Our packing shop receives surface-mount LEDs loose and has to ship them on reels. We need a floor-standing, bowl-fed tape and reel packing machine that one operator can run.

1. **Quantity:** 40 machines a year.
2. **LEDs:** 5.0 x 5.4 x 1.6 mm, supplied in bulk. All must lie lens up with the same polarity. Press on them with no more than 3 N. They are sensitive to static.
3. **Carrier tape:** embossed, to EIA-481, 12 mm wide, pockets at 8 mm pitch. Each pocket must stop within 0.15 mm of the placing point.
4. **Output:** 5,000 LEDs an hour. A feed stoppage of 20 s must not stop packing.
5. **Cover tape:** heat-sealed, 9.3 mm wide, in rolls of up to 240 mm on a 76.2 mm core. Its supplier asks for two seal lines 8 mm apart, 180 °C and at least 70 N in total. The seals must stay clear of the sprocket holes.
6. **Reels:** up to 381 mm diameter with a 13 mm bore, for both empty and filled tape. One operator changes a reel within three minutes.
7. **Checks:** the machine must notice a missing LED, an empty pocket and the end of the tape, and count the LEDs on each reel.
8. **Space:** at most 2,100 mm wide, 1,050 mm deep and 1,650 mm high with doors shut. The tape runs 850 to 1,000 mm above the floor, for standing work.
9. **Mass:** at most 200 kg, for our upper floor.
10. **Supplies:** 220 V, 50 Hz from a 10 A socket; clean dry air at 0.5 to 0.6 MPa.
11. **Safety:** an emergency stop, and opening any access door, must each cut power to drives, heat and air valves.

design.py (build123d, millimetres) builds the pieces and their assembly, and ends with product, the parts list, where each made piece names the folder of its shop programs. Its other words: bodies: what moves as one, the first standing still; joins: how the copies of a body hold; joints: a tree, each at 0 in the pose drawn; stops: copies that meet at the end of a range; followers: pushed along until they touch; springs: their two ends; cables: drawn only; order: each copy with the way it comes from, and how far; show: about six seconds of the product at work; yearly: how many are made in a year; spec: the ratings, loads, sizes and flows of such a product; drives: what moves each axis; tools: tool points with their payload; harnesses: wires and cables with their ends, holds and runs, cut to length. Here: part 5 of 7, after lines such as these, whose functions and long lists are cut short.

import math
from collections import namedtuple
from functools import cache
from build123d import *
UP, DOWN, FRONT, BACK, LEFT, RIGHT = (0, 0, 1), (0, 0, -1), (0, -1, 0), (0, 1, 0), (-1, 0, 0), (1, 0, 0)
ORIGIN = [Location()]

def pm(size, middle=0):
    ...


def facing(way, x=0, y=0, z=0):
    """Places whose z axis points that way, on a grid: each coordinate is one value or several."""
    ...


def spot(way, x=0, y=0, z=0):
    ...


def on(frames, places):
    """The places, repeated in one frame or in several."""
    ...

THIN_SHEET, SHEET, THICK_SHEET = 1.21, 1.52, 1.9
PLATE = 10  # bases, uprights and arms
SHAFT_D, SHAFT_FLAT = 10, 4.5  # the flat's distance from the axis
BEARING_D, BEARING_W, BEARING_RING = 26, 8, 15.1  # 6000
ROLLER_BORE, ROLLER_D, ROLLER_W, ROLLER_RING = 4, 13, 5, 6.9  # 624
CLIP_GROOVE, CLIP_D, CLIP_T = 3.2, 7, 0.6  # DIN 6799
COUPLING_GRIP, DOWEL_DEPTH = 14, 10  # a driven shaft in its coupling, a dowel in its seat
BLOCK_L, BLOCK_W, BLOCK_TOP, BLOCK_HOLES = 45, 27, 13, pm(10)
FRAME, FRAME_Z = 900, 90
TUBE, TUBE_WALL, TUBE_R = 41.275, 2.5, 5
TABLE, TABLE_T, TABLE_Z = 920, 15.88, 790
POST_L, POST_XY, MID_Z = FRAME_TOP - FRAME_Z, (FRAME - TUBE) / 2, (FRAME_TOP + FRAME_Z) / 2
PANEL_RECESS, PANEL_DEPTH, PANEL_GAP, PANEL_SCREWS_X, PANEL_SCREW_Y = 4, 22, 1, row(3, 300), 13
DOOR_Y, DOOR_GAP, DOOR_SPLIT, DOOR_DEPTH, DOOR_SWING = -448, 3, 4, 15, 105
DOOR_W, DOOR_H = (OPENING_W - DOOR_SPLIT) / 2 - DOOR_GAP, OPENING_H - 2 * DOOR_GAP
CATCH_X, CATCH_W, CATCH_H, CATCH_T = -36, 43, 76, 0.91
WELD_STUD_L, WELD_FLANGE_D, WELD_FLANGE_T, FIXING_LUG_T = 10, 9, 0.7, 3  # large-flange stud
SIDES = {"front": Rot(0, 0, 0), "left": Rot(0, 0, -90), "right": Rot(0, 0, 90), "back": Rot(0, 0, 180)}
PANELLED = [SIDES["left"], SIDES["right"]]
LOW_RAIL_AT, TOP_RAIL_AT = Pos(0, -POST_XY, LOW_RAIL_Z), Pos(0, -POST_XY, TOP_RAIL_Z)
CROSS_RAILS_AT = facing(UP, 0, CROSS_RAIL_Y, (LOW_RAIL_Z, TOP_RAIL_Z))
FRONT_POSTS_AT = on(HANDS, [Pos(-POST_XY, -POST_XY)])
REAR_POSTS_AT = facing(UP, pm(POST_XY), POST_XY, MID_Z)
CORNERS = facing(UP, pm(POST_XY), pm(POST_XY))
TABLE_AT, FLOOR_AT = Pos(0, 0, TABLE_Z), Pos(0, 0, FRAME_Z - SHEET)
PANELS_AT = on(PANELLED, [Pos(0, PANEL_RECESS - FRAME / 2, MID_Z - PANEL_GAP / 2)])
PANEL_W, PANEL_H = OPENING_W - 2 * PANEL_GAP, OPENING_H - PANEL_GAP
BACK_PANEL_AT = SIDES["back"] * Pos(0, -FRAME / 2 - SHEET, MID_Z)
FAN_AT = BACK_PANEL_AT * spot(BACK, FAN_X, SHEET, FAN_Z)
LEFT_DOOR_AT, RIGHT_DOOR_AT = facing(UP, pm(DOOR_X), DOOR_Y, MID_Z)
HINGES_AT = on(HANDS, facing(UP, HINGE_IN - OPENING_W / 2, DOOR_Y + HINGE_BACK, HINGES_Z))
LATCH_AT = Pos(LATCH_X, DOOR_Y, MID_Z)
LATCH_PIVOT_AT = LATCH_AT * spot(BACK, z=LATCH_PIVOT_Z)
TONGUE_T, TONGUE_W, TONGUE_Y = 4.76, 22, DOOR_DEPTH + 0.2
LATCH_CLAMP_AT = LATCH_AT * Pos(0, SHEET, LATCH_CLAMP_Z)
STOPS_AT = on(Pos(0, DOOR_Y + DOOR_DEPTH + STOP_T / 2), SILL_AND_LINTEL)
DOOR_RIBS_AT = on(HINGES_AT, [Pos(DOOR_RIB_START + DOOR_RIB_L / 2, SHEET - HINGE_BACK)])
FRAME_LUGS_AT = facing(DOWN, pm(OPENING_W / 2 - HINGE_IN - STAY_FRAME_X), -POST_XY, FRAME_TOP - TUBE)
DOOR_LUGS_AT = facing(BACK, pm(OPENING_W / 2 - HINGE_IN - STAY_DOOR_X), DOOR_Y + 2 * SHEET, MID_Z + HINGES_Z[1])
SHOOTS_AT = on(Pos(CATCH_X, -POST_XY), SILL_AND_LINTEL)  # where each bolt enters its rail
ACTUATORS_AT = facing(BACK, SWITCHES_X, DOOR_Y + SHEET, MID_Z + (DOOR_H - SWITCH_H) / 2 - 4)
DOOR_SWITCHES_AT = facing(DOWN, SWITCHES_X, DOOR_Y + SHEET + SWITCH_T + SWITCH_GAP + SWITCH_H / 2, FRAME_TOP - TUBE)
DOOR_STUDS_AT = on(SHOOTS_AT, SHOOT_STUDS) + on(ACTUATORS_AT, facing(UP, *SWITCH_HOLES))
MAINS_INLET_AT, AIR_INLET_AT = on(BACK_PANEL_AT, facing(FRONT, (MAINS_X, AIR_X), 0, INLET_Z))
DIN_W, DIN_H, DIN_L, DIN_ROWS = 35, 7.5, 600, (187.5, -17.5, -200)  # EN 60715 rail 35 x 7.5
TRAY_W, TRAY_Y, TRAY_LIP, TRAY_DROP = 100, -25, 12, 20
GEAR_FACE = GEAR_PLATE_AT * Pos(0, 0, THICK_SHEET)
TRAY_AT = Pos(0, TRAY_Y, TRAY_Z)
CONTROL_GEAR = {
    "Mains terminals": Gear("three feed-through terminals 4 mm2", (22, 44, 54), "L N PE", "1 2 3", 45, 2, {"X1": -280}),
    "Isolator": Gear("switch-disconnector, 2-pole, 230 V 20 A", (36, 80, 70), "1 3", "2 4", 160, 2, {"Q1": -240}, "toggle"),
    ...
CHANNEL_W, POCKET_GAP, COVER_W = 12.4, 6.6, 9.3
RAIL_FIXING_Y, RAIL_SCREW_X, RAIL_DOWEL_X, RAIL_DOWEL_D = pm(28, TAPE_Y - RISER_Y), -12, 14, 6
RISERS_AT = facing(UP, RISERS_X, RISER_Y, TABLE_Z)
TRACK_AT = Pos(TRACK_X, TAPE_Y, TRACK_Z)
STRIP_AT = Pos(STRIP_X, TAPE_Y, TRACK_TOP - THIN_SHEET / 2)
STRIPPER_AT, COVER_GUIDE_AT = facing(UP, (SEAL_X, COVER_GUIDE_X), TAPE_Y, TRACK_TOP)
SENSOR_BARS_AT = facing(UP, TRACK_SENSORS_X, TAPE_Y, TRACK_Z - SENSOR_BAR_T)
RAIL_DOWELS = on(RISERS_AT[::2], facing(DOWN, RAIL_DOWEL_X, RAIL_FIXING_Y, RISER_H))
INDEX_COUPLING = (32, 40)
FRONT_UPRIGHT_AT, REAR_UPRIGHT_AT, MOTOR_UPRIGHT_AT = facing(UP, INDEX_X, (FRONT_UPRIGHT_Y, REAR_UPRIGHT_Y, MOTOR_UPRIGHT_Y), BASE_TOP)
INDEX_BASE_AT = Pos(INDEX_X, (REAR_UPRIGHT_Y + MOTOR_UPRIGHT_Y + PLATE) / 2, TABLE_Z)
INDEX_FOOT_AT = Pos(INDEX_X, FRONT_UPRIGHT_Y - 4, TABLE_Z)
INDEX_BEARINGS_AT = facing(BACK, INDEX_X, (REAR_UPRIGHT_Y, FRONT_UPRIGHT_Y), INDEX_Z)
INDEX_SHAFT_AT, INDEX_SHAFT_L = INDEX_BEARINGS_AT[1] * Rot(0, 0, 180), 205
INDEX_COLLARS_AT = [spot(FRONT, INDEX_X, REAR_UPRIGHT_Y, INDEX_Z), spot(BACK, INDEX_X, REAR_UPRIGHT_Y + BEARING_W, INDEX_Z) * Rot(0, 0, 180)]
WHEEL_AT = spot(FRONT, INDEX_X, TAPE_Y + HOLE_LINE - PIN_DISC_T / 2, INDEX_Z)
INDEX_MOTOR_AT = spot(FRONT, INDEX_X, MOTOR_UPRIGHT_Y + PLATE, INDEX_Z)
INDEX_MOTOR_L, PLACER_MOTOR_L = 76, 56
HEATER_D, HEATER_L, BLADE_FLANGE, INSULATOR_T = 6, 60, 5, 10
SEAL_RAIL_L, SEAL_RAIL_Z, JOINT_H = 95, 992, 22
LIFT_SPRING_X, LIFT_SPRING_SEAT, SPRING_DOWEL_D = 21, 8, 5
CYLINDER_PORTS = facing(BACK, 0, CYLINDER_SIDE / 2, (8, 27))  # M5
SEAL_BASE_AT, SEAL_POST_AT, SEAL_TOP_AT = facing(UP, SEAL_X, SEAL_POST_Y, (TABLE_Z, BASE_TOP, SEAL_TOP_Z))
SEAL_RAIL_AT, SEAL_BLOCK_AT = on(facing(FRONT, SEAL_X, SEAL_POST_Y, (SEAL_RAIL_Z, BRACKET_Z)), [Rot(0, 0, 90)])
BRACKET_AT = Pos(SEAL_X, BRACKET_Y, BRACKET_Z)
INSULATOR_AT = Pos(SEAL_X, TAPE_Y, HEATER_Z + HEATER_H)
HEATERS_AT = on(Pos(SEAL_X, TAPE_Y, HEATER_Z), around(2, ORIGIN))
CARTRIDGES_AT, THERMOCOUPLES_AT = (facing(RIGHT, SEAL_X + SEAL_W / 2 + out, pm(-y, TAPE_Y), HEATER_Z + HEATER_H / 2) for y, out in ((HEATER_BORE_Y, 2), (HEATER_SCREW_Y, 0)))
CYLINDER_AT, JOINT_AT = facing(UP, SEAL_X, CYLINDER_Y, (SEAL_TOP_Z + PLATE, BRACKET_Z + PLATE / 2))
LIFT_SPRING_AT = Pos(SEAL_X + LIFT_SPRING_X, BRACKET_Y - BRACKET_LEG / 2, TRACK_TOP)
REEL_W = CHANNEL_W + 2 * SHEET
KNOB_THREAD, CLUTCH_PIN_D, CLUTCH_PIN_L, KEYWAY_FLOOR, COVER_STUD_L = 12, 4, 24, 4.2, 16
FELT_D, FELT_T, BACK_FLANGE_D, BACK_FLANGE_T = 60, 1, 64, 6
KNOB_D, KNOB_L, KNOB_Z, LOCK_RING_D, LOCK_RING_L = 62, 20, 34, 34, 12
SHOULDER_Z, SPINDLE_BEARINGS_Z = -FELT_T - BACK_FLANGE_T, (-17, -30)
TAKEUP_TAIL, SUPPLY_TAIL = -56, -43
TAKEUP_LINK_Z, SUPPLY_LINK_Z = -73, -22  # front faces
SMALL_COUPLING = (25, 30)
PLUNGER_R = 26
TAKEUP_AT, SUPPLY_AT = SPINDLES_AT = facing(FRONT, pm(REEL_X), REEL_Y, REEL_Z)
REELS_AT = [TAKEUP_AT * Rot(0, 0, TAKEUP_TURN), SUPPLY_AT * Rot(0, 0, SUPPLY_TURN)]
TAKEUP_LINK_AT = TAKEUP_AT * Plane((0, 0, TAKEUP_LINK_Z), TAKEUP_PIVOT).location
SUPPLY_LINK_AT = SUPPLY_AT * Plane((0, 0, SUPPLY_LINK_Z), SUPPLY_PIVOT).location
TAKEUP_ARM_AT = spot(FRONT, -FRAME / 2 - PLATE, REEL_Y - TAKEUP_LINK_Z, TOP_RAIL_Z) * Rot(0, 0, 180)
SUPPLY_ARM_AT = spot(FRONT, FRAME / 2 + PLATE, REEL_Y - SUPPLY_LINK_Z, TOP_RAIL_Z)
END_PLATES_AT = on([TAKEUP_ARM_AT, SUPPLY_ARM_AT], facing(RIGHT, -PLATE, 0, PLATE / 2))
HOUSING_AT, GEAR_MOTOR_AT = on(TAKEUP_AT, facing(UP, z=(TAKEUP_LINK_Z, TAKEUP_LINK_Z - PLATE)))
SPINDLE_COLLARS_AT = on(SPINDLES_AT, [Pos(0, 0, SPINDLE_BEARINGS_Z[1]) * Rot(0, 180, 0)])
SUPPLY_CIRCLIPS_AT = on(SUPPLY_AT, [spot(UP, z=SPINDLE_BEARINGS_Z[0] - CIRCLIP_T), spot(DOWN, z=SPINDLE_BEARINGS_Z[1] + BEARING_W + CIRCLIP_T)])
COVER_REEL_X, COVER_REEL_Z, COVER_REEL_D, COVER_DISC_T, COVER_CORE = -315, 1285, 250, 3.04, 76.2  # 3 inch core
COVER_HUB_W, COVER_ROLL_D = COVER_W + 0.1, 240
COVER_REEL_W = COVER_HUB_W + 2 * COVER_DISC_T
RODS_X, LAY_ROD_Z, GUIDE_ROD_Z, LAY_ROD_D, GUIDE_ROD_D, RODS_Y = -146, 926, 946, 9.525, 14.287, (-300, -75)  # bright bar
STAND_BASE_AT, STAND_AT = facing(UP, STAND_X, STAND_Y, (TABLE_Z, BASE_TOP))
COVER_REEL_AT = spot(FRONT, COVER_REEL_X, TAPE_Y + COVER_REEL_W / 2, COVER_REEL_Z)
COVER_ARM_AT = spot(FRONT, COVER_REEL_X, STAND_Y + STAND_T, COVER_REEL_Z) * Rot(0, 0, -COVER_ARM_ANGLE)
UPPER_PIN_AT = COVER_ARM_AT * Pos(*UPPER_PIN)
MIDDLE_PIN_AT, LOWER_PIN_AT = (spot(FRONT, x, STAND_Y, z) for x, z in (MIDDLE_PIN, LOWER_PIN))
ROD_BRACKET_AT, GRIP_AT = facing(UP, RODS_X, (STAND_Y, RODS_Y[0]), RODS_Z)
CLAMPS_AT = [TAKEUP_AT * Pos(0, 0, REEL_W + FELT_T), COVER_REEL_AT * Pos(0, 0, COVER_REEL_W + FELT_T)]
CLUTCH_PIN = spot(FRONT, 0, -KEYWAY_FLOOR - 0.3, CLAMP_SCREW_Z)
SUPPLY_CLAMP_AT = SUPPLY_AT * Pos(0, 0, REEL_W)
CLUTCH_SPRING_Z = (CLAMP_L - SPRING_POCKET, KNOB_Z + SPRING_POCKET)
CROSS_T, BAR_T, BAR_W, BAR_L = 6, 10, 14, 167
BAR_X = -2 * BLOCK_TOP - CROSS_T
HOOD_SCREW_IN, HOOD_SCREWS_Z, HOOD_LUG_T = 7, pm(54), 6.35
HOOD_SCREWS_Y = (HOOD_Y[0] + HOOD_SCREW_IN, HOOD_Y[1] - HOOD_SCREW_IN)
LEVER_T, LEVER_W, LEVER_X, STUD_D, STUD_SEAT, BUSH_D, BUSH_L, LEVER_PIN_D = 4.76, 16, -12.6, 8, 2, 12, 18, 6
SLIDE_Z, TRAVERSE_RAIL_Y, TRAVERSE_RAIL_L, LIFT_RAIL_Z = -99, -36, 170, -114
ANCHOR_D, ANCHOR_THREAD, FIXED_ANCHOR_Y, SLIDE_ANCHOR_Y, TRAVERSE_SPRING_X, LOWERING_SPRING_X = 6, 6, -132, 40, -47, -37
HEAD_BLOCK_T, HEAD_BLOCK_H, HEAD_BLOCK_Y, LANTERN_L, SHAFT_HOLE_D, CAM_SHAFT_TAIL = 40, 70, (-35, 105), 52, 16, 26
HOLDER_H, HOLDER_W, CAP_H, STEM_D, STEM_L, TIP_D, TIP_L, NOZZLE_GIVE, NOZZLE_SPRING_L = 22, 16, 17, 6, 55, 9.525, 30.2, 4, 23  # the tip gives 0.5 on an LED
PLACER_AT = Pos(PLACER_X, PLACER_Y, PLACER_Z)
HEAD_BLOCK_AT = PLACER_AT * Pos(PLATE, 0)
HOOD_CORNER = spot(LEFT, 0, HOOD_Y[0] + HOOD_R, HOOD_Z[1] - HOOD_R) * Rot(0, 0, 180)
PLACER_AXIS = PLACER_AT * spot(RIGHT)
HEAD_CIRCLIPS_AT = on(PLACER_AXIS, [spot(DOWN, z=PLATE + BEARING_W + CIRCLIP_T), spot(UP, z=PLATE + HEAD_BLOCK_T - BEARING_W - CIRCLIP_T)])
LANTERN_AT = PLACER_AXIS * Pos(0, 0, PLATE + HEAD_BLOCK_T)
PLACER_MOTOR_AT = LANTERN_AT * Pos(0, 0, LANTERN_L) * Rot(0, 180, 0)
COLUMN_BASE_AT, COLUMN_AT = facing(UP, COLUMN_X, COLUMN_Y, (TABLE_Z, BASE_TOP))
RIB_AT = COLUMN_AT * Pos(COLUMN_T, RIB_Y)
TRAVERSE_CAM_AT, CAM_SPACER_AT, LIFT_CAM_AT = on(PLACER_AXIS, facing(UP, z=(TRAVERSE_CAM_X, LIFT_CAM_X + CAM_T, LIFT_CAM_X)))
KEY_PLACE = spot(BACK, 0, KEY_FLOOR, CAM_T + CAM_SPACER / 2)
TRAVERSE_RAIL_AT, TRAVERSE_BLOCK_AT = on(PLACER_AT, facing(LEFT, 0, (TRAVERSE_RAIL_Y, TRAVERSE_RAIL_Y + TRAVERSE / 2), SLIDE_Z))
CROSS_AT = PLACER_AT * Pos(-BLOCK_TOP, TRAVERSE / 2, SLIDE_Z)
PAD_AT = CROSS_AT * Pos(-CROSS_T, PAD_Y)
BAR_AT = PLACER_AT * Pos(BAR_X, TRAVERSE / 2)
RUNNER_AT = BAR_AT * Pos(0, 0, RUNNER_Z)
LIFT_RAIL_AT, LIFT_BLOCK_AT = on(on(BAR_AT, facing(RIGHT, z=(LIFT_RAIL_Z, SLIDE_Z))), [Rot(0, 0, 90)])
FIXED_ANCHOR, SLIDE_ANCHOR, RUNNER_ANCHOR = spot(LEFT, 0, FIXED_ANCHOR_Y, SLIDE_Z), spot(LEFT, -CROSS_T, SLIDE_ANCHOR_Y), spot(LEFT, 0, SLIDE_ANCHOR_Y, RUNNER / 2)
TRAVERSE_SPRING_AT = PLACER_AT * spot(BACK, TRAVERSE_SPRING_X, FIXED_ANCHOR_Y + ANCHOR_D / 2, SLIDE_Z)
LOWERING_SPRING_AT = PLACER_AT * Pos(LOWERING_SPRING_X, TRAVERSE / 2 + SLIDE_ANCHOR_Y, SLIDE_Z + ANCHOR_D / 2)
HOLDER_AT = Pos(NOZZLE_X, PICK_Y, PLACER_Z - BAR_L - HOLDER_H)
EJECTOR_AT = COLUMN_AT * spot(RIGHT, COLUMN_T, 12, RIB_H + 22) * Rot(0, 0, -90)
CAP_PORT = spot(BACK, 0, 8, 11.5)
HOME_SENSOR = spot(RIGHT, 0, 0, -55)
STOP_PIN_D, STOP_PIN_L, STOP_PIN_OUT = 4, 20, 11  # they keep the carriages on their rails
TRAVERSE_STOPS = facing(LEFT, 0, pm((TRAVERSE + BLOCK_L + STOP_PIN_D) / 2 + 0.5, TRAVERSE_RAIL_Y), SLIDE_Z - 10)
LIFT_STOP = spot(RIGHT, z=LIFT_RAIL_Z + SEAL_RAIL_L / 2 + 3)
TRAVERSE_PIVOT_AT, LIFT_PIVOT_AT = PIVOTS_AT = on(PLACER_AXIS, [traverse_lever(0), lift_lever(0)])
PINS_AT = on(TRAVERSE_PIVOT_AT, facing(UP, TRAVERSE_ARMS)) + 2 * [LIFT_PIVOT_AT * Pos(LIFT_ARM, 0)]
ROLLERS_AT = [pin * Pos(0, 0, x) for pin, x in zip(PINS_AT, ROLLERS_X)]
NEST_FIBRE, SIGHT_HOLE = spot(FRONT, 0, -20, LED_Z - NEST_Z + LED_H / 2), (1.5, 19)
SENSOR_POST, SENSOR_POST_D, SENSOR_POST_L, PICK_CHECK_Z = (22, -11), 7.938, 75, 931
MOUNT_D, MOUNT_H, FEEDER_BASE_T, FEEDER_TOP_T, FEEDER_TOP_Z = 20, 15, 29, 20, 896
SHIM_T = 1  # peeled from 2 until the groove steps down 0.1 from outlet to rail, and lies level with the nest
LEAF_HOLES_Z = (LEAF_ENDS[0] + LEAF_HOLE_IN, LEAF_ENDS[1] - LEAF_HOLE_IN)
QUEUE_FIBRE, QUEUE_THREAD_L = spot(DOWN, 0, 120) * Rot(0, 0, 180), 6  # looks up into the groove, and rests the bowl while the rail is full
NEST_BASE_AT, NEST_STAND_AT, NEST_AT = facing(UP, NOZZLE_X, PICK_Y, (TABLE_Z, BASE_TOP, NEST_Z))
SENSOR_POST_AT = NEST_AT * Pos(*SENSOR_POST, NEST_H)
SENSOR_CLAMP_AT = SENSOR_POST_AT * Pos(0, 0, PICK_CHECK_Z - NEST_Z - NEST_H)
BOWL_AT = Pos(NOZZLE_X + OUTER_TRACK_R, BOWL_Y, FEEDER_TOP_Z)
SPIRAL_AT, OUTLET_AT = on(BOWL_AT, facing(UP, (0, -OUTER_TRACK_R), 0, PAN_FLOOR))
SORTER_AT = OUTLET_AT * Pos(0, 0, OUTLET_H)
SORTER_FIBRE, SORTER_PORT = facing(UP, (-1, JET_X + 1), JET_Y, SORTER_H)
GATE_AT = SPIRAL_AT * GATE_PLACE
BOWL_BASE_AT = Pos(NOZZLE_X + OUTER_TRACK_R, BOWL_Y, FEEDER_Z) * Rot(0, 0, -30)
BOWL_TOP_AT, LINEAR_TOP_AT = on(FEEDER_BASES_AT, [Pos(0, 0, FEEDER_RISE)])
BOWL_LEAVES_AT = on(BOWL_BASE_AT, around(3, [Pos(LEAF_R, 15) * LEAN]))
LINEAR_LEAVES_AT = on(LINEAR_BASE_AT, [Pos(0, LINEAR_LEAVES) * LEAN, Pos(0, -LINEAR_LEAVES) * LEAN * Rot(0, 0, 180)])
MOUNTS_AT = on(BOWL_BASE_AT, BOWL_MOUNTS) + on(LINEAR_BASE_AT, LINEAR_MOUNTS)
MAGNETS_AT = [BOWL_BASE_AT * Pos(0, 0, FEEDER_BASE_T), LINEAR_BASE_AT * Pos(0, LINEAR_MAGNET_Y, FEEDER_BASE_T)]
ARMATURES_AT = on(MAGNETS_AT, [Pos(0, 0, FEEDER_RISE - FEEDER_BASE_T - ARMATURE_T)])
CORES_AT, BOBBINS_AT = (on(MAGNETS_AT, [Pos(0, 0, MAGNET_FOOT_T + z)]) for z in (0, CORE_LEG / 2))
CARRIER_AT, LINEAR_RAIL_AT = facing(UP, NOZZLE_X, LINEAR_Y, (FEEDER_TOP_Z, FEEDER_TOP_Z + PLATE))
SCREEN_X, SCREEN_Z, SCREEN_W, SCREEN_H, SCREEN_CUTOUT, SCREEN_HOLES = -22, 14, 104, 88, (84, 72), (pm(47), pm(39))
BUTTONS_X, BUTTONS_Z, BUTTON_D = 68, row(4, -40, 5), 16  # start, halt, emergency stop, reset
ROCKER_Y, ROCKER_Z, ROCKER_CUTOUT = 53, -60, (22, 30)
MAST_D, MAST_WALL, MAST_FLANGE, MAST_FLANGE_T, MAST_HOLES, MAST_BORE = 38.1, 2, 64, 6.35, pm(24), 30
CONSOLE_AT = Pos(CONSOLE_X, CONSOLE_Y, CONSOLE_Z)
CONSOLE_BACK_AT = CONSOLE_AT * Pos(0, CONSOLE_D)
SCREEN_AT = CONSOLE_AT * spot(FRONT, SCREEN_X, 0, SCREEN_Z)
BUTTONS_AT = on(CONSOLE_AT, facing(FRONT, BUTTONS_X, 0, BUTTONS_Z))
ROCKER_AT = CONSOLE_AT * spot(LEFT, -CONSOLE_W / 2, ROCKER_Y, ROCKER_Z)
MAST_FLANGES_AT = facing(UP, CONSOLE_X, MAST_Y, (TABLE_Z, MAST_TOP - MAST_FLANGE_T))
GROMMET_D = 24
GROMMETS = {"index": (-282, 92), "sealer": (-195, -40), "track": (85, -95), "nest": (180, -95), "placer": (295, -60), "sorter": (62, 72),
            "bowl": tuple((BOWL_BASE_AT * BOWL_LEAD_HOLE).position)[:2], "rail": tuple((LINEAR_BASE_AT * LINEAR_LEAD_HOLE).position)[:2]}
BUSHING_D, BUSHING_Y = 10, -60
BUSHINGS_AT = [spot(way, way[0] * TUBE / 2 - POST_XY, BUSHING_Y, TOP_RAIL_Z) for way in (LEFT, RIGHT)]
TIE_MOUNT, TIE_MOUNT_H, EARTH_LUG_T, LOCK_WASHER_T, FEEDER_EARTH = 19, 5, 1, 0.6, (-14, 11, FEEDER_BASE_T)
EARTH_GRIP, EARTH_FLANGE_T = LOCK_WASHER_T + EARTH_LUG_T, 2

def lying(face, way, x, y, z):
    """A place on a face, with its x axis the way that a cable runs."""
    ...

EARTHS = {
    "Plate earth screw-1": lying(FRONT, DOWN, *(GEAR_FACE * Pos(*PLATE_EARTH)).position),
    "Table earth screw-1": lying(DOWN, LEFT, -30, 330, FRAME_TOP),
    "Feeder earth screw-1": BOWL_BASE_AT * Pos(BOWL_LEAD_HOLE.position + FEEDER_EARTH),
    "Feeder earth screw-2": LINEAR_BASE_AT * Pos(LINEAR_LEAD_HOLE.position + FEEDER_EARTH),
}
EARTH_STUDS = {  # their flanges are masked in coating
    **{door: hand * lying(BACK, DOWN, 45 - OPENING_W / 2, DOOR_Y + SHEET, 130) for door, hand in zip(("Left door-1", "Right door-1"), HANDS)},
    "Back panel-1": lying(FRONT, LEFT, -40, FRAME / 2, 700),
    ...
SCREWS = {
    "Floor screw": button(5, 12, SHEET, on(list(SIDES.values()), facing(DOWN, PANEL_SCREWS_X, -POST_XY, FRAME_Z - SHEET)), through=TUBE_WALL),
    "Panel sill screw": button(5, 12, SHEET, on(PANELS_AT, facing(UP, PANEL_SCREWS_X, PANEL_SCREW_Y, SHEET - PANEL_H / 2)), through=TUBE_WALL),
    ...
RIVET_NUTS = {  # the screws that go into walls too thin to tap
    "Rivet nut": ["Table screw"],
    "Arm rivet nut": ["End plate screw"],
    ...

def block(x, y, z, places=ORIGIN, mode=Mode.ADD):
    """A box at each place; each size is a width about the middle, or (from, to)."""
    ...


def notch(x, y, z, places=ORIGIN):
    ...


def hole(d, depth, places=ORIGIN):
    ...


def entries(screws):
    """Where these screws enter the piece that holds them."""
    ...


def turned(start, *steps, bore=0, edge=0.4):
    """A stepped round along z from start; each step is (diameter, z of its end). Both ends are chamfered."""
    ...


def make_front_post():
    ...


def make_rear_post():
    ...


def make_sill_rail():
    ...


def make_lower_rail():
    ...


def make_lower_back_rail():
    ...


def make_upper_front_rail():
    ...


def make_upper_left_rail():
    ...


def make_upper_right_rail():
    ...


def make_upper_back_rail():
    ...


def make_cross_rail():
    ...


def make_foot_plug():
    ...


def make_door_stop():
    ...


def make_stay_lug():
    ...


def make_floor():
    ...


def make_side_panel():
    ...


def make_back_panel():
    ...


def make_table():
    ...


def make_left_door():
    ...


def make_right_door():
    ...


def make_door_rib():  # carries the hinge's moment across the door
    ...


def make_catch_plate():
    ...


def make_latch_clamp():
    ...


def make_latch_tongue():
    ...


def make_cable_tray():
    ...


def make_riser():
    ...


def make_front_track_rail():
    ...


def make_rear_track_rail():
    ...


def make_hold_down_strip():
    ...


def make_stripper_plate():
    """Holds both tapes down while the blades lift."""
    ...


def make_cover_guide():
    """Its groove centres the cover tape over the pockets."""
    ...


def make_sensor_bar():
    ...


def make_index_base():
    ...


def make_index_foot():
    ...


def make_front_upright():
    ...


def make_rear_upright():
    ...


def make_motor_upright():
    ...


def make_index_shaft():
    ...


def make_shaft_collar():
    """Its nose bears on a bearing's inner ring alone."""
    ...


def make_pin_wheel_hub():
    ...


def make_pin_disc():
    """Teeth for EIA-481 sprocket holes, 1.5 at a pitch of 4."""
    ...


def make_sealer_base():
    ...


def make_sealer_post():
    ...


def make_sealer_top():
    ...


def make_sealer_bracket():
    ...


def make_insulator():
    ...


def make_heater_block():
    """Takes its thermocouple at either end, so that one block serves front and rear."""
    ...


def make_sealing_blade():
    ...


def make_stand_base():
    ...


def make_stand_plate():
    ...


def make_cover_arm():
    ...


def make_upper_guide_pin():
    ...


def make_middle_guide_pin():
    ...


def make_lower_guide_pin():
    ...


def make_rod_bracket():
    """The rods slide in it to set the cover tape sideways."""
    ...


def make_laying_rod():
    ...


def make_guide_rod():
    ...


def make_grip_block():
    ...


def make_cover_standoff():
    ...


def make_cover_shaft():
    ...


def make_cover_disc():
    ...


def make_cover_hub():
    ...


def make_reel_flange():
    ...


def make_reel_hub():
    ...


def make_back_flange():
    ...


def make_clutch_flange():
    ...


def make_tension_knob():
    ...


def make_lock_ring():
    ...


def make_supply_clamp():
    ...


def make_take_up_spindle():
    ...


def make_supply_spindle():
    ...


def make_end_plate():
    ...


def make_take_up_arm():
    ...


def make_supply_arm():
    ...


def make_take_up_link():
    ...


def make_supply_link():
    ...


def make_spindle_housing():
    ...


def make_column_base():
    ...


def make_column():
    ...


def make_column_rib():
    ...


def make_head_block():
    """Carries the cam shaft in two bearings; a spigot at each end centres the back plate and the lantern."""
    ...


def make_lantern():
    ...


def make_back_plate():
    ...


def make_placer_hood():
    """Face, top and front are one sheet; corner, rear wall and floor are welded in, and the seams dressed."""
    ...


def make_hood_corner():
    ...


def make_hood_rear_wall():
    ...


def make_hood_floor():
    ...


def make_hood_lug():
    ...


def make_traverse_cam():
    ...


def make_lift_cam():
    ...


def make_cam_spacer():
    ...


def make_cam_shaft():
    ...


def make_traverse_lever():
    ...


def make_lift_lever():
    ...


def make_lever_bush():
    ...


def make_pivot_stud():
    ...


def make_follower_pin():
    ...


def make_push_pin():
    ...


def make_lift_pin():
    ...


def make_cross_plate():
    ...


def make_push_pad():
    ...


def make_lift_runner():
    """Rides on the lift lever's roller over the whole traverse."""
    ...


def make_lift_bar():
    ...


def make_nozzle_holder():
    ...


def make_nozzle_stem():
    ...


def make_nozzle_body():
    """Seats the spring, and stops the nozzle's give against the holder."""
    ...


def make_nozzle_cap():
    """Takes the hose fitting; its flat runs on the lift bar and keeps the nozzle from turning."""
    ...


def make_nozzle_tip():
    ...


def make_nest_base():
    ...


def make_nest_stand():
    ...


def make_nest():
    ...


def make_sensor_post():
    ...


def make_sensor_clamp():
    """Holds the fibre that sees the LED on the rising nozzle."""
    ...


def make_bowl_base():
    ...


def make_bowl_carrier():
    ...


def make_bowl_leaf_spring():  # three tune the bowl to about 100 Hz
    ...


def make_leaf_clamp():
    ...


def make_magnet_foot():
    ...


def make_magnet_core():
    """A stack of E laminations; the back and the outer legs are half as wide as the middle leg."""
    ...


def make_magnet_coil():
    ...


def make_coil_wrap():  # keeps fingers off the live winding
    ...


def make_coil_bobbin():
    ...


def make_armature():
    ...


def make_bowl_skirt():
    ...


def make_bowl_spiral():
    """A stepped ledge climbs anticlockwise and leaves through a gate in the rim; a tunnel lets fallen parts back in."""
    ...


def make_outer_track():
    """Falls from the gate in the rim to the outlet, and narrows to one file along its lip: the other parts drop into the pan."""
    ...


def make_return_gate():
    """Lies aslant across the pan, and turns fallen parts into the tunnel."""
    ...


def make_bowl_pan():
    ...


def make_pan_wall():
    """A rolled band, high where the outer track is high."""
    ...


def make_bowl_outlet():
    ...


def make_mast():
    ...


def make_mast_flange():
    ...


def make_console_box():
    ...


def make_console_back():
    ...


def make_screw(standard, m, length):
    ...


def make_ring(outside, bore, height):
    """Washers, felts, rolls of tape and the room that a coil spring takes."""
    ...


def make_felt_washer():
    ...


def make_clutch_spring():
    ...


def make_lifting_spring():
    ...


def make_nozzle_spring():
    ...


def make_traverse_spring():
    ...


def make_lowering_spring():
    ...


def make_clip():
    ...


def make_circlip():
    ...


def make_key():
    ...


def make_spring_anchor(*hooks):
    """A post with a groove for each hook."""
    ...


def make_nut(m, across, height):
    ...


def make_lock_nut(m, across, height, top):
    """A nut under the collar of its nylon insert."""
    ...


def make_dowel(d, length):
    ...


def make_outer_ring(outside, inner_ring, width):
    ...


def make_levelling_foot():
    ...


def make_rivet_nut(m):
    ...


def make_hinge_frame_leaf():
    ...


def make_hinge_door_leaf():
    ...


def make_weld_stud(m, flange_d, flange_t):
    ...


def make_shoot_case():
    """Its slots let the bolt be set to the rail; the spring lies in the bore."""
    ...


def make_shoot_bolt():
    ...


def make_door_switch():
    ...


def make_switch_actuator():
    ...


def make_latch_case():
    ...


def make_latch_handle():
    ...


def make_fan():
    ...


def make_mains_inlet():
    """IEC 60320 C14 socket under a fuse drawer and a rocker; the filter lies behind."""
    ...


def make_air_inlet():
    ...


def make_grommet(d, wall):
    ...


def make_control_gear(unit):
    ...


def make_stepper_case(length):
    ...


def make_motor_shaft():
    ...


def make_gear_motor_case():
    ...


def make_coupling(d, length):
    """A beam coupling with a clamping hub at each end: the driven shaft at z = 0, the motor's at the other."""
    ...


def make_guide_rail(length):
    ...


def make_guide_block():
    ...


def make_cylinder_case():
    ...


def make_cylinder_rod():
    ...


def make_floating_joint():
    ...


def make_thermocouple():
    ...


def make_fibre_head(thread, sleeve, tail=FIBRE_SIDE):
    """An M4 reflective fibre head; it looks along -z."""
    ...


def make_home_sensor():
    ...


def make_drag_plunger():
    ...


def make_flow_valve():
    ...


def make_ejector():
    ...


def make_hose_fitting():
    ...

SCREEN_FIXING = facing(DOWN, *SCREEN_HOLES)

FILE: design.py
def make_screen():
    with BuildPart() as screen:
        block(SCREEN_W, SCREEN_H, (0, 8))
        fillet(screen.edges().filter_by(Axis.Z), 2)
        block(SCREEN_CUTOUT[0] - 1, SCREEN_CUTOUT[1] - 1, (-32, 0))
        notch(SCREEN_W - 14, SCREEN_H - 16, (7.6, 8))
        hole(3, 7, SCREEN_FIXING)
    return screen.part


def make_push_button():
    with BuildPart() as push:
        turned(-32, (14, -14), (BUTTON_D, 0), (19, 4), (14, 6))
    return push.part


def make_stop_button():
    with BuildPart() as stop:
        turned(-32, (14, -14), (BUTTON_D, 0), (24, 4), (14, 9), (26, 17), edge=0)
        fillet(stop.edges().group_by(Axis.Z)[-1], 4)
    return stop.part


def make_rocker_switch():
    width, height = (size - 0.2 for size in ROCKER_CUTOUT)
    with BuildPart() as rocker:
        block(width + 4, height + 6, (0, 2))
        block(width, height, (-20, 0))
        block(8, height + 1.2, (-THICK_SHEET - 2, -THICK_SHEET - 0.05))
        with BuildSketch(Plane.YZ):
            Polygon((-12, 2), (12, 2), (12, 3), (0, 3.5), (-12, 7), align=None)
        extrude(amount=9, both=True)
    return rocker.part


def make_rubber_mount():
    with BuildPart() as mount:
        turned(-12, (6, 0), (MOUNT_D, MOUNT_H))
        hole(6, 6, facing(UP, z=MOUNT_H))
    return mount.part


# ---------------------------------------------------------------- assembly
def copies(piece, places):
    return [place * piece for place in places]


def screws(name):
    standard, m, length, _, places, sink, _ = SCREWS[name]
    return copies(make_screw(standard, m, length), on(places, [Pos(0, 0, -sink)]))


def rivet_nuts(name):
    return [place * make_rivet_nut(SCREWS[screw].m) for screw in RIVET_NUTS[name] for place in entries(SCREWS[screw])]


def gear_places(unit):
    return on(GEAR_FACE, facing(UP, list(unit.xs.values()), DIN_ROWS[unit.rail], DIN_H))


def control_gear(name):
    return copies(make_control_gear(CONTROL_GEAR[name]), gear_places(CONTROL_GEAR[name]))


def along(at, *heights):
    return on(at, facing(UP, z=heights))


def both_faces(at, width):
    """The back of a reel, and its front, where the same piece lies turned over."""
    return on(at, [*ORIGIN, Pos(0, 0, width) * Rot(0, 180, 0)])


SPINDLE_BEARINGS_AT = along(SPINDLES_AT, *SPINDLE_BEARINGS_Z)
CAM_BEARINGS_AT = along(PLACER_AXIS, PLATE, PLATE + HEAD_BLOCK_T - BEARING_W)
BEARINGS_AT = INDEX_BEARINGS_AT + SPINDLE_BEARINGS_AT + CAM_BEARINGS_AT
FITTING_AT, JET_VALVE_AT = HOLDER_AT * Pos(0, 0, HOLDER_H) * CAP_PORT, SORTER_AT * SORTER_PORT * Rot(0, 0, -90)
FIBRES_AT = [*on(SENSOR_BARS_AT, [lying(DOWN, BACK, 0, 0, 0)]), *on([NEST_AT * NEST_FIBRE, SENSOR_CLAMP_AT * spot(RIGHT, 7, -SENSOR_POST[1])], [Rot(0, 0, -90)]), SORTER_AT * SORTER_FIBRE, LINEAR_RAIL_AT * QUEUE_FIBRE]
EARTH_NUTS_AT = [*along(list(EARTH_STUDS.values()), EARTH_FLANGE_T + EARTH_LUG_T), EARTHS["Plate earth screw-1"] * spot(DOWN, z=-THICK_SHEET)]
ARBORS_AT = [*SPINDLES_AT, COVER_REEL_AT]
SMALL_COUPLINGS_AT = [TAKEUP_AT * spot(DOWN, z=TAKEUP_TAIL + COUPLING_GRIP) * Rot(0, 0, 180), LANTERN_AT * Pos(0, 0, CAM_SHAFT_TAIL - COUPLING_GRIP) * Rot(0, 0, 180)]
STOP_PINS_AT = along([*on(PLACER_AT, TRAVERSE_STOPS), BAR_AT * LIFT_STOP], STOP_PIN_OUT - STOP_PIN_L)
LEAF_CLAMPS_AT = [leaf * Pos(0, thickness, z) for z in LEAF_HOLES_Z for places, thickness in ((BOWL_LEAVES_AT, THICK_SHEET), (LINEAR_LEAVES_AT, SHEET)) for leaf in places]

if __name__ == "__main__":
    clutch_flange, knob, lock_ring, motor_shaft, guide_block = make_clutch_flange(), make_tension_knob(), make_lock_ring(), make_motor_shaft(), make_guide_block()
    short_rail, thin_nut, small_nut = make_guide_rail(SEAL_RAIL_L), make_nut(16, 24, 8), make_lock_nut(3, 5.5, 2.4, 4)
    assembly = Compound(children=[
        *copies(make_front_post(), FRONT_POSTS_AT),  # Front post
        *copies(make_rear_post(), REAR_POSTS_AT),  # Rear post
        LOW_RAIL_AT * make_sill_rail(),  # Sill rail-1
        *copies(make_lower_rail(), on(PANELLED, [LOW_RAIL_AT])),  # Lower rail
        SIDES["back"] * LOW_RAIL_AT * make_lower_back_rail(),  # Lower back rail-1
        TOP_RAIL_AT * make_upper_front_rail(),  # Upper front rail-1
        SIDES["left"] * TOP_RAIL_AT * make_upper_left_rail(),  # Upper left rail-1
        SIDES["right"] * TOP_RAIL_AT * make_upper_right_rail(),  # Upper right rail-1
        SIDES["back"] * TOP_RAIL_AT * make_upper_back_rail(),  # Upper back rail-1
        *copies(make_cross_rail(), CROSS_RAILS_AT),  # Cross rail
        *copies(make_foot_plug(), along(CORNERS, FRAME_Z)),  # Foot plug
        *rivet_nuts("Rivet nut"),  # Rivet nut
        *rivet_nuts("Arm rivet nut"),  # Arm rivet nut
        *rivet_nuts("Panel rivet nut"),  # Panel rivet nut
        *rivet_nuts("Door rivet nut"),  # Door rivet nut
        *rivet_nuts("Tray rivet nut"),  # Tray rivet nut
        *rivet_nuts("Plate rivet nut"),  # Plate rivet nut
        *rivet_nuts("Console rivet nut"),  # Console rivet nut
        *copies(make_levelling_foot(), CORNERS),  # Levelling foot
        *copies(make_nut(16, 24, 14.8), on(CORNERS, facing(DOWN, z=FRAME_Z))),  # Foot nut
        FLOOR_AT * make_floor(),  # Floor-1
        *copies(make_side_panel(), PANELS_AT[:2]),  # Side panel
        BACK_PANEL_AT * make_back_panel(),  # Back panel-1
        *copies(make_ring(10, 5.3, PANEL_GAP), on(PANELS_AT, facing(UP, PANEL_SCREWS_X, PANEL_SCREW_Y, PANEL_H / 2))),  # Panel washer
        FAN_AT * make_fan(),  # Fan-1
        MAINS_INLET_AT * make_mains_inlet(),  # Mains inlet-1
        *copies(small_nut, on(entries(SCREWS["Inlet screw"]), facing(DOWN))),  # Mains inlet nut
        AIR_INLET_AT * make_air_inlet(),  # Air inlet-1
        AIR_INLET_AT * spot(DOWN, z=-SHEET) * thin_nut,  # Inlet nut-1
        TABLE_AT * make_table(),  # Table-1
        *copies(make_grommet(GROMMET_D, TABLE_T), [TABLE_AT * Pos(*place) for place in GROMMETS.values()]),  # Grommet
        *copies(make_grommet(BUSHING_D, TUBE_WALL), BUSHINGS_AT),  # Rail grommet
        TRAY_AT * make_cable_tray(),  # Cable tray-1
        *copies(make_ring(8, 4.3, TRAY_DROP), along(SCREWS["Tray screw"].places, -THIN_SHEET - TRAY_DROP)),  # Tray spacer
        MAST_FLANGES_AT[0] * Pos(0, 0, MAST_FLANGE_T) * make_mast(),  # Mast-1
        *copies(make_mast_flange(), MAST_FLANGES_AT),  # Mast flange
        CONSOLE_AT * make_console_box(),  # Console box-1
        CONSOLE_BACK_AT * make_console_back(),  # Console back-1
        SCREEN_AT * make_screen(),  # Touch screen-1
        *copies(make_push_button(), [*BUTTONS_AT[:2], BUTTONS_AT[3]]),  # Push button
        BUTTONS_AT[2] * make_stop_button(),  # Emergency stop button-1
        *copies(thin_nut, on(BUTTONS_AT, facing(DOWN, z=-THICK_SHEET))),  # Button nut
        ROCKER_AT * make_rocker_switch(),  # Power switch-1
        *copies(make_door_stop(), STOPS_AT),  # Door stop
        *copies(make_stay_lug(), FRAME_LUGS_AT + DOOR_LUGS_AT),  # Stay lug
        *copies(make_hinge_frame_leaf(), HINGES_AT),  # Hinge frame leaf
        *copies(make_hinge_door_leaf(), HINGES_AT),  # Hinge door leaf
        LEFT_DOOR_AT * make_left_door(),  # Left door-1
        RIGHT_DOOR_AT * make_right_door(),  # Right door-1
        *copies(make_door_rib(), DOOR_RIBS_AT),  # Door rib
        *copies(make_catch_plate(), facing(UP, CATCH_X, DOOR_Y, pm((DOOR_H - CATCH_H) / 2 - 2 * SHEET, MID_Z))),  # Catch plate

        *copies(make_weld_stud(4, WELD_FLANGE_D, WELD_FLANGE_T), DOOR_STUDS_AT),  # Door stud
        *copies(make_lock_nut(4, 7, 3.2, 5), along(DOOR_STUDS_AT, FIXING_LUG_T)),  # Door stud nut
        *copies(make_shoot_case(), SHOOTS_AT),  # Shoot bolt case
        *copies(make_shoot_bolt(), SHOOTS_AT),  # Shoot bolt
        LATCH_AT * make_latch_case(),  # Latch case-1
        LATCH_PIVOT_AT * make_latch_handle(),  # Latch handle-1
        LATCH_CLAMP_AT * make_latch_clamp(),  # Latch clamp-1
        LATCH_PIVOT_AT * Pos(0, 0, TONGUE_Y) * make_latch_tongue(),  # Latch tongue-1
        *copies(make_door_switch(), DOOR_SWITCHES_AT),  # Door switch
        *copies(make_switch_actuator(), ACTUATORS_AT),  # Door magnet
        *copies(make_riser(), RISERS_AT),  # Riser
        *copies(make_dowel(RAIL_DOWEL_D, 2 * DOWEL_DEPTH), along(RAIL_DOWELS, -DOWEL_DEPTH)),  # Track dowel
        TRACK_AT * make_front_track_rail(),  # Front track rail-1
        TRACK_AT * make_rear_track_rail(),  # Rear track rail-1
        *copies(make_hold_down_strip(), [STRIP_AT, STRIP_AT * spot(DOWN)]),  # Hold down strip
        STRIPPER_AT * make_stripper_plate(),  # Stripper plate-1
        COVER_GUIDE_AT * make_cover_guide(),  # Cover guide-1
        *copies(make_sensor_bar(), SENSOR_BARS_AT),  # Sensor bar
        *copies(make_fibre_head(12, 42), FIBRES_AT[:2]),  # Track fibre sensor
        *copies(make_ring(BEARING_RING, SHAFT_D, BEARING_W), BEARINGS_AT),  # Bearing inner ring
        *copies(make_outer_ring(BEARING_D, BEARING_RING, BEARING_W), BEARINGS_AT),  # Bearing outer ring
        *copies(make_circlip(), SUPPLY_CIRCLIPS_AT + HEAD_CIRCLIPS_AT),  # Circlip
        *copies(make_shaft_collar(), [*INDEX_COLLARS_AT, *SPINDLE_COLLARS_AT, LANTERN_AT]),  # Shaft collar
        *copies(make_coupling(*SMALL_COUPLING), SMALL_COUPLINGS_AT),  # Small coupling
        INDEX_BASE_AT * make_index_base(),  # Index base-1
        INDEX_FOOT_AT * make_index_foot(),  # Index foot-1
        FRONT_UPRIGHT_AT * make_front_upright(),  # Front upright-1
        REAR_UPRIGHT_AT * make_rear_upright(),  # Rear upright-1
        MOTOR_UPRIGHT_AT * make_motor_upright(),  # Motor upright-1
        INDEX_SHAFT_AT * make_index_shaft(),  # Index shaft-1
        WHEEL_AT * make_pin_wheel_hub(),  # Pin wheel hub-1
        WHEEL_AT * make_pin_disc(),  # Pin disc-1
        INDEX_SHAFT_AT * Pos(0, 0, INDEX_SHAFT_L - COUPLING_GRIP) * make_coupling(*INDEX_COUPLING),  # Index coupling-1
        INDEX_MOTOR_AT * make_stepper_case(INDEX_MOTOR_L),  # Index motor case-1
        INDEX_MOTOR_AT * motor_shaft,  # Index motor shaft-1
        SEAL_BASE_AT * make_sealer_base(),  # Sealer base-1
        SEAL_POST_AT * make_sealer_post(),  # Sealer post-1
        SEAL_TOP_AT * make_sealer_top(),  # Sealer top-1
        SEAL_RAIL_AT * short_rail,  # Sealer rail-1
        SEAL_BLOCK_AT * guide_block,  # Sealer carriage-1
        BRACKET_AT * make_sealer_bracket(),  # Sealer bracket-1
        INSULATOR_AT * make_insulator(),  # Insulator-1
        *copies(make_heater_block(), HEATERS_AT),  # Heater block
        *copies(make_sealing_blade(), HEATERS_AT),  # Sealing blade
        *copies(make_nut(3, 5.5, 2.4), SCREWS["Blade adjusting screw"].places),  # Blade lock nut
        *copies(make_dowel(HEATER_D, HEATER_L), along(CARTRIDGES_AT, -HEATER_L)),  # Cartridge heater
        *copies(make_thermocouple(), THERMOCOUPLES_AT),  # Thermocouple
        CYLINDER_AT * make_cylinder_case(),  # Cylinder case-1
        CYLINDER_AT * make_cylinder_rod(),  # Cylinder rod-1
        *copies(make_flow_valve(), on(CYLINDER_AT, CYLINDER_PORTS)),  # Flow valve
        JOINT_AT * make_floating_joint(),  # Floating joint-1
        LIFT_SPRING_AT * make_lifting_spring(),  # Lifting spring-1
        LIFT_SPRING_AT * Pos(0, 0, -DOWEL_DEPTH) * make_dowel(SPRING_DOWEL_D, 80),  # Spring guide dowel-1
        STAND_BASE_AT * make_stand_base(),  # Stand base-1
        STAND_AT * make_stand_plate(),  # Stand plate-1
        COVER_ARM_AT * make_cover_arm(),  # Cover arm-1
        UPPER_PIN_AT * make_upper_guide_pin(),  # Upper guide pin-1
        MIDDLE_PIN_AT * make_middle_guide_pin(),  # Middle guide pin-1
        LOWER_PIN_AT * make_lower_guide_pin(),  # Lower guide pin-1
        ROD_BRACKET_AT * make_rod_bracket(),  # Rod bracket-1
        spot(BACK, RODS_X, RODS_Y[0], LAY_ROD_Z) * make_laying_rod(),  # Laying rod-1
        spot(BACK, RODS_X, RODS_Y[0], GUIDE_ROD_Z) * make_guide_rod(),  # Guide rod-1
        GRIP_AT * make_grip_block(),  # Grip block-1
        COVER_REEL_AT * make_cover_standoff(),  # Cover standoff-1
        COVER_REEL_AT * make_cover_shaft(),  # Cover shaft-1
        *copies(make_cover_disc(), both_faces(COVER_REEL_AT, COVER_REEL_W)),  # Cover disc
        COVER_REEL_AT * Pos(0, 0, COVER_DISC_T) * make_cover_hub(),  # Cover hub-1
        COVER_REEL_AT * Pos(0, 0, (COVER_REEL_W - COVER_W) / 2) * make_ring(COVER_ROLL_D, COVER_CORE, COVER_W),  # Cover tape roll-1
        *copies(make_end_plate(), END_PLATES_AT),  # End plate
        TAKEUP_ARM_AT * make_take_up_arm(),  # Take-up arm-1
        SUPPLY_ARM_AT * make_supply_arm(),  # Supply arm-1
        TAKEUP_LINK_AT * make_take_up_link(),  # Take-up link-1
        SUPPLY_LINK_AT * make_supply_link(),  # Supply link-1
        HOUSING_AT * make_spindle_housing(),  # Spindle housing-1
        GEAR_MOTOR_AT * make_gear_motor_case(),  # Take-up motor case-1
        GEAR_MOTOR_AT * motor_shaft,  # Take-up motor shaft-1
        TAKEUP_AT * make_take_up_spindle(),  # Take-up spindle-1
        SUPPLY_AT * make_supply_spindle(),  # Supply spindle-1
        SUPPLY_LINK_AT * Pos(PLUNGER_R, 0, SHOULDER_Z - SUPPLY_LINK_Z) * make_drag_plunger(),  # Drag plunger-1
        *copies(make_back_flange(), along(ARBORS_AT, SHOULDER_Z)),  # Back flange
        *copies(make_felt_washer(), along(ARBORS_AT + CLAMPS_AT, -FELT_T)),  # Felt washer
        *copies(make_reel_flange(), both_faces(REELS_AT, REEL_W)),  # Reel flange
        *copies(make_reel_hub(), along(REELS_AT, SHEET)),  # Reel hub
        SUPPLY_CLAMP_AT * make_supply_clamp(),  # Supply clamp-1
        CLAMPS_AT[0] * clutch_flange,  # Take-up clutch flange-1
        CLAMPS_AT[1] * clutch_flange,  # Cover clutch flange-1
        *copies(make_dowel(CLUTCH_PIN_D, CLUTCH_PIN_L), on(CLAMPS_AT, [CLUTCH_PIN])),  # Clutch pin
        *copies(make_clutch_spring(), along(CLAMPS_AT, CLUTCH_SPRING_Z[0])),  # Clutch spring
        CLAMPS_AT[0] * Pos(0, 0, KNOB_Z) * knob,  # Take-up knob-1
        CLAMPS_AT[1] * Pos(0, 0, KNOB_Z) * knob,  # Cover knob-1
        CLAMPS_AT[0] * Pos(0, 0, KNOB_Z + KNOB_L) * lock_ring,  # Take-up lock ring-1
        CLAMPS_AT[1] * Pos(0, 0, KNOB_Z + KNOB_L) * lock_ring,  # Cover lock ring-1
        COLUMN_BASE_AT * make_column_base(),  # Column base-1
        COLUMN_AT * make_column(),  # Column-1
        RIB_AT * make_column_rib(),  # Column rib-1
        EJECTOR_AT * make_ejector(),  # Vacuum ejector-1
        HEAD_BLOCK_AT * make_head_block(),  # Head block-1
        LANTERN_AT * make_lantern(),  # Lantern-1
        PLACER_MOTOR_AT * make_stepper_case(PLACER_MOTOR_L),  # Placer motor case-1
        PLACER_MOTOR_AT * motor_shaft,  # Placer motor shaft-1
        PLACER_AT * make_back_plate(),  # Back plate-1
        PLACER_AT * make_placer_hood(),  # Placer hood-1
        PLACER_AT * HOOD_CORNER * make_hood_corner(),  # Hood corner-1
        PLACER_AT * make_hood_rear_wall(),  # Hood rear wall-1
        PLACER_AT * make_hood_floor(),  # Hood floor-1
        *copies(make_hood_lug(), on(PLACER_AT, facing(LEFT, 0, HOOD_SCREWS_Y, HOOD_SCREWS_Z))),  # Hood lug
        LIFT_CAM_AT * make_cam_shaft(),  # Cam shaft-1
        LIFT_CAM_AT * KEY_PLACE * make_key(),  # Cam key-1
        TRAVERSE_CAM_AT * make_traverse_cam(),  # Traverse cam-1
        CAM_SPACER_AT * make_cam_spacer(),  # Cam spacer-1
        LIFT_CAM_AT * make_lift_cam(),  # Lift cam-1
        LIFT_CAM_AT * spot(DOWN) * make_ring(12, 4.3, 1),  # Cam washer-1
        PLACER_AT * HOME_SENSOR * make_home_sensor(),  # Home sensor-1
        PLACER_AT * HOME_SENSOR * Pos(0, 0, PLATE) * make_nut(8, 13, 4),  # Sensor nut-1
        *copies(make_pivot_stud(), PIVOTS_AT),  # Pivot stud
        *copies(make_lever_bush(), PIVOTS_AT),  # Lever bush
        TRAVERSE_PIVOT_AT * Pos(0, 0, LEVER_X) * make_traverse_lever(),  # Traverse lever-1
        LIFT_PIVOT_AT * Pos(0, 0, LEVER_X) * make_lift_lever(),  # Lift lever-1
        PINS_AT[0] * make_follower_pin(),  # Follower pin-1
        PINS_AT[1] * make_push_pin(),  # Push pin-1
        PINS_AT[2] * make_lift_pin(),  # Lift pin-1
        *copies(make_ring(ROLLER_RING, ROLLER_BORE, ROLLER_W), ROLLERS_AT),  # Roller inner ring
        *copies(make_outer_ring(ROLLER_D, ROLLER_RING, ROLLER_W), ROLLERS_AT),  # Roller outer ring
        *copies(make_clip(), along(ROLLERS_AT[1::2], -CLIP_T)),  # Roller clip
        TRAVERSE_RAIL_AT * make_guide_rail(TRAVERSE_RAIL_L),  # Traverse rail-1
        TRAVERSE_BLOCK_AT * guide_block,  # Traverse carriage-1
        *copies(make_dowel(STOP_PIN_D, STOP_PIN_L), STOP_PINS_AT),  # Stop pin
        CROSS_AT * make_cross_plate(),  # Cross plate-1
        PAD_AT * make_push_pad(),  # Push pad-1
        LIFT_BLOCK_AT * guide_block,  # Lift carriage-1
        LIFT_RAIL_AT * short_rail,  # Lift rail-1
        BAR_AT * make_lift_bar(),  # Lift bar-1
        RUNNER_AT * make_lift_runner(),  # Lift runner-1
        PLACER_AT * FIXED_ANCHOR * make_spring_anchor(-TRAVERSE_SPRING_X),  # Fixed anchor-1
        CROSS_AT * SLIDE_ANCHOR * make_spring_anchor(*(-BLOCK_TOP - CROSS_T - x for x in (LOWERING_SPRING_X, TRAVERSE_SPRING_X))),  # Slide anchor-1
        RUNNER_AT * RUNNER_ANCHOR * make_spring_anchor(BAR_X - LOWERING_SPRING_X),  # Runner anchor-1
        TRAVERSE_SPRING_AT * make_traverse_spring(),  # Traverse spring-1
        LOWERING_SPRING_AT * make_lowering_spring(),  # Lowering spring-1
        HOLDER_AT * make_nozzle_holder(),  # Nozzle holder-1
        HOLDER_AT * make_nozzle_stem(),  # Nozzle stem-1
        HOLDER_AT * make_nozzle_body(),  # Nozzle body-1
        HOLDER_AT * Pos(0, 0, HOLDER_H) * make_nozzle_cap(),  # Nozzle cap-1
        HOLDER_AT * Pos(0, 0, -STEM_L) * make_nozzle_tip(),  # Nozzle tip-1
        HOLDER_AT * Pos(0, 0, -NOZZLE_SPRING_L) * make_nozzle_spring(),  # Nozzle spring-1
        FITTING_AT * make_hose_fitting(),  # Hose fitting-1
        NEST_BASE_AT * make_nest_base(),  # Nest base-1
        NEST_STAND_AT * make_nest_stand(),  # Nest stand-1
        NEST_AT * make_nest(),  # Nest-1
        SENSOR_POST_AT * make_sensor_post(),  # Sensor post-1
        SENSOR_CLAMP_AT * make_sensor_clamp(),  # Sensor clamp-1
        *copies(make_fibre_head(8, 9), FIBRES_AT[2:4]),  # Nest fibre sensor
        *copies(make_rubber_mount(), MOUNTS_AT),  # Rubber mount
        *copies(make_ring(MOUNT_D, 6.4, SHIM_T), along(MOUNTS_AT, MOUNT_H)),  # Feeder shim
        *copies(make_magnet_foot(), MAGNETS_AT),  # Magnet foot
        *copies(make_magnet_core(), CORES_AT),  # Magnet core
        *copies(make_coil_bobbin(), BOBBINS_AT),  # Coil bobbin
        *copies(make_magnet_coil(), BOBBINS_AT),  # Magnet coil
        *copies(make_coil_wrap(), BOBBINS_AT),  # Coil wrap
        *copies(make_armature(), ARMATURES_AT),  # Armature
        *copies(make_leaf_clamp(), LEAF_CLAMPS_AT),  # Leaf clamp
        BOWL_BASE_AT * make_bowl_base(),  # Bowl base-1
        *copies(make_bowl_leaf_spring(), BOWL_LEAVES_AT),  # Bowl leaf spring
        BOWL_TOP_AT * make_bowl_carrier(),  # Bowl carrier-1
        BOWL_BASE_AT * make_bowl_skirt(),  # Bowl skirt-1
        BOWL_AT * make_bowl_pan(),  # Bowl pan-1
        BOWL_AT * make_pan_wall(),  # Pan wall-1
        SPIRAL_AT * make_bowl_spiral(),  # Bowl spiral-1
        SPIRAL_AT * make_outer_track(),  # Outer track-1
        GATE_AT * make_return_gate(),  # Return gate-1
        OUTLET_AT * make_bowl_outlet(),  # Bowl outlet-1
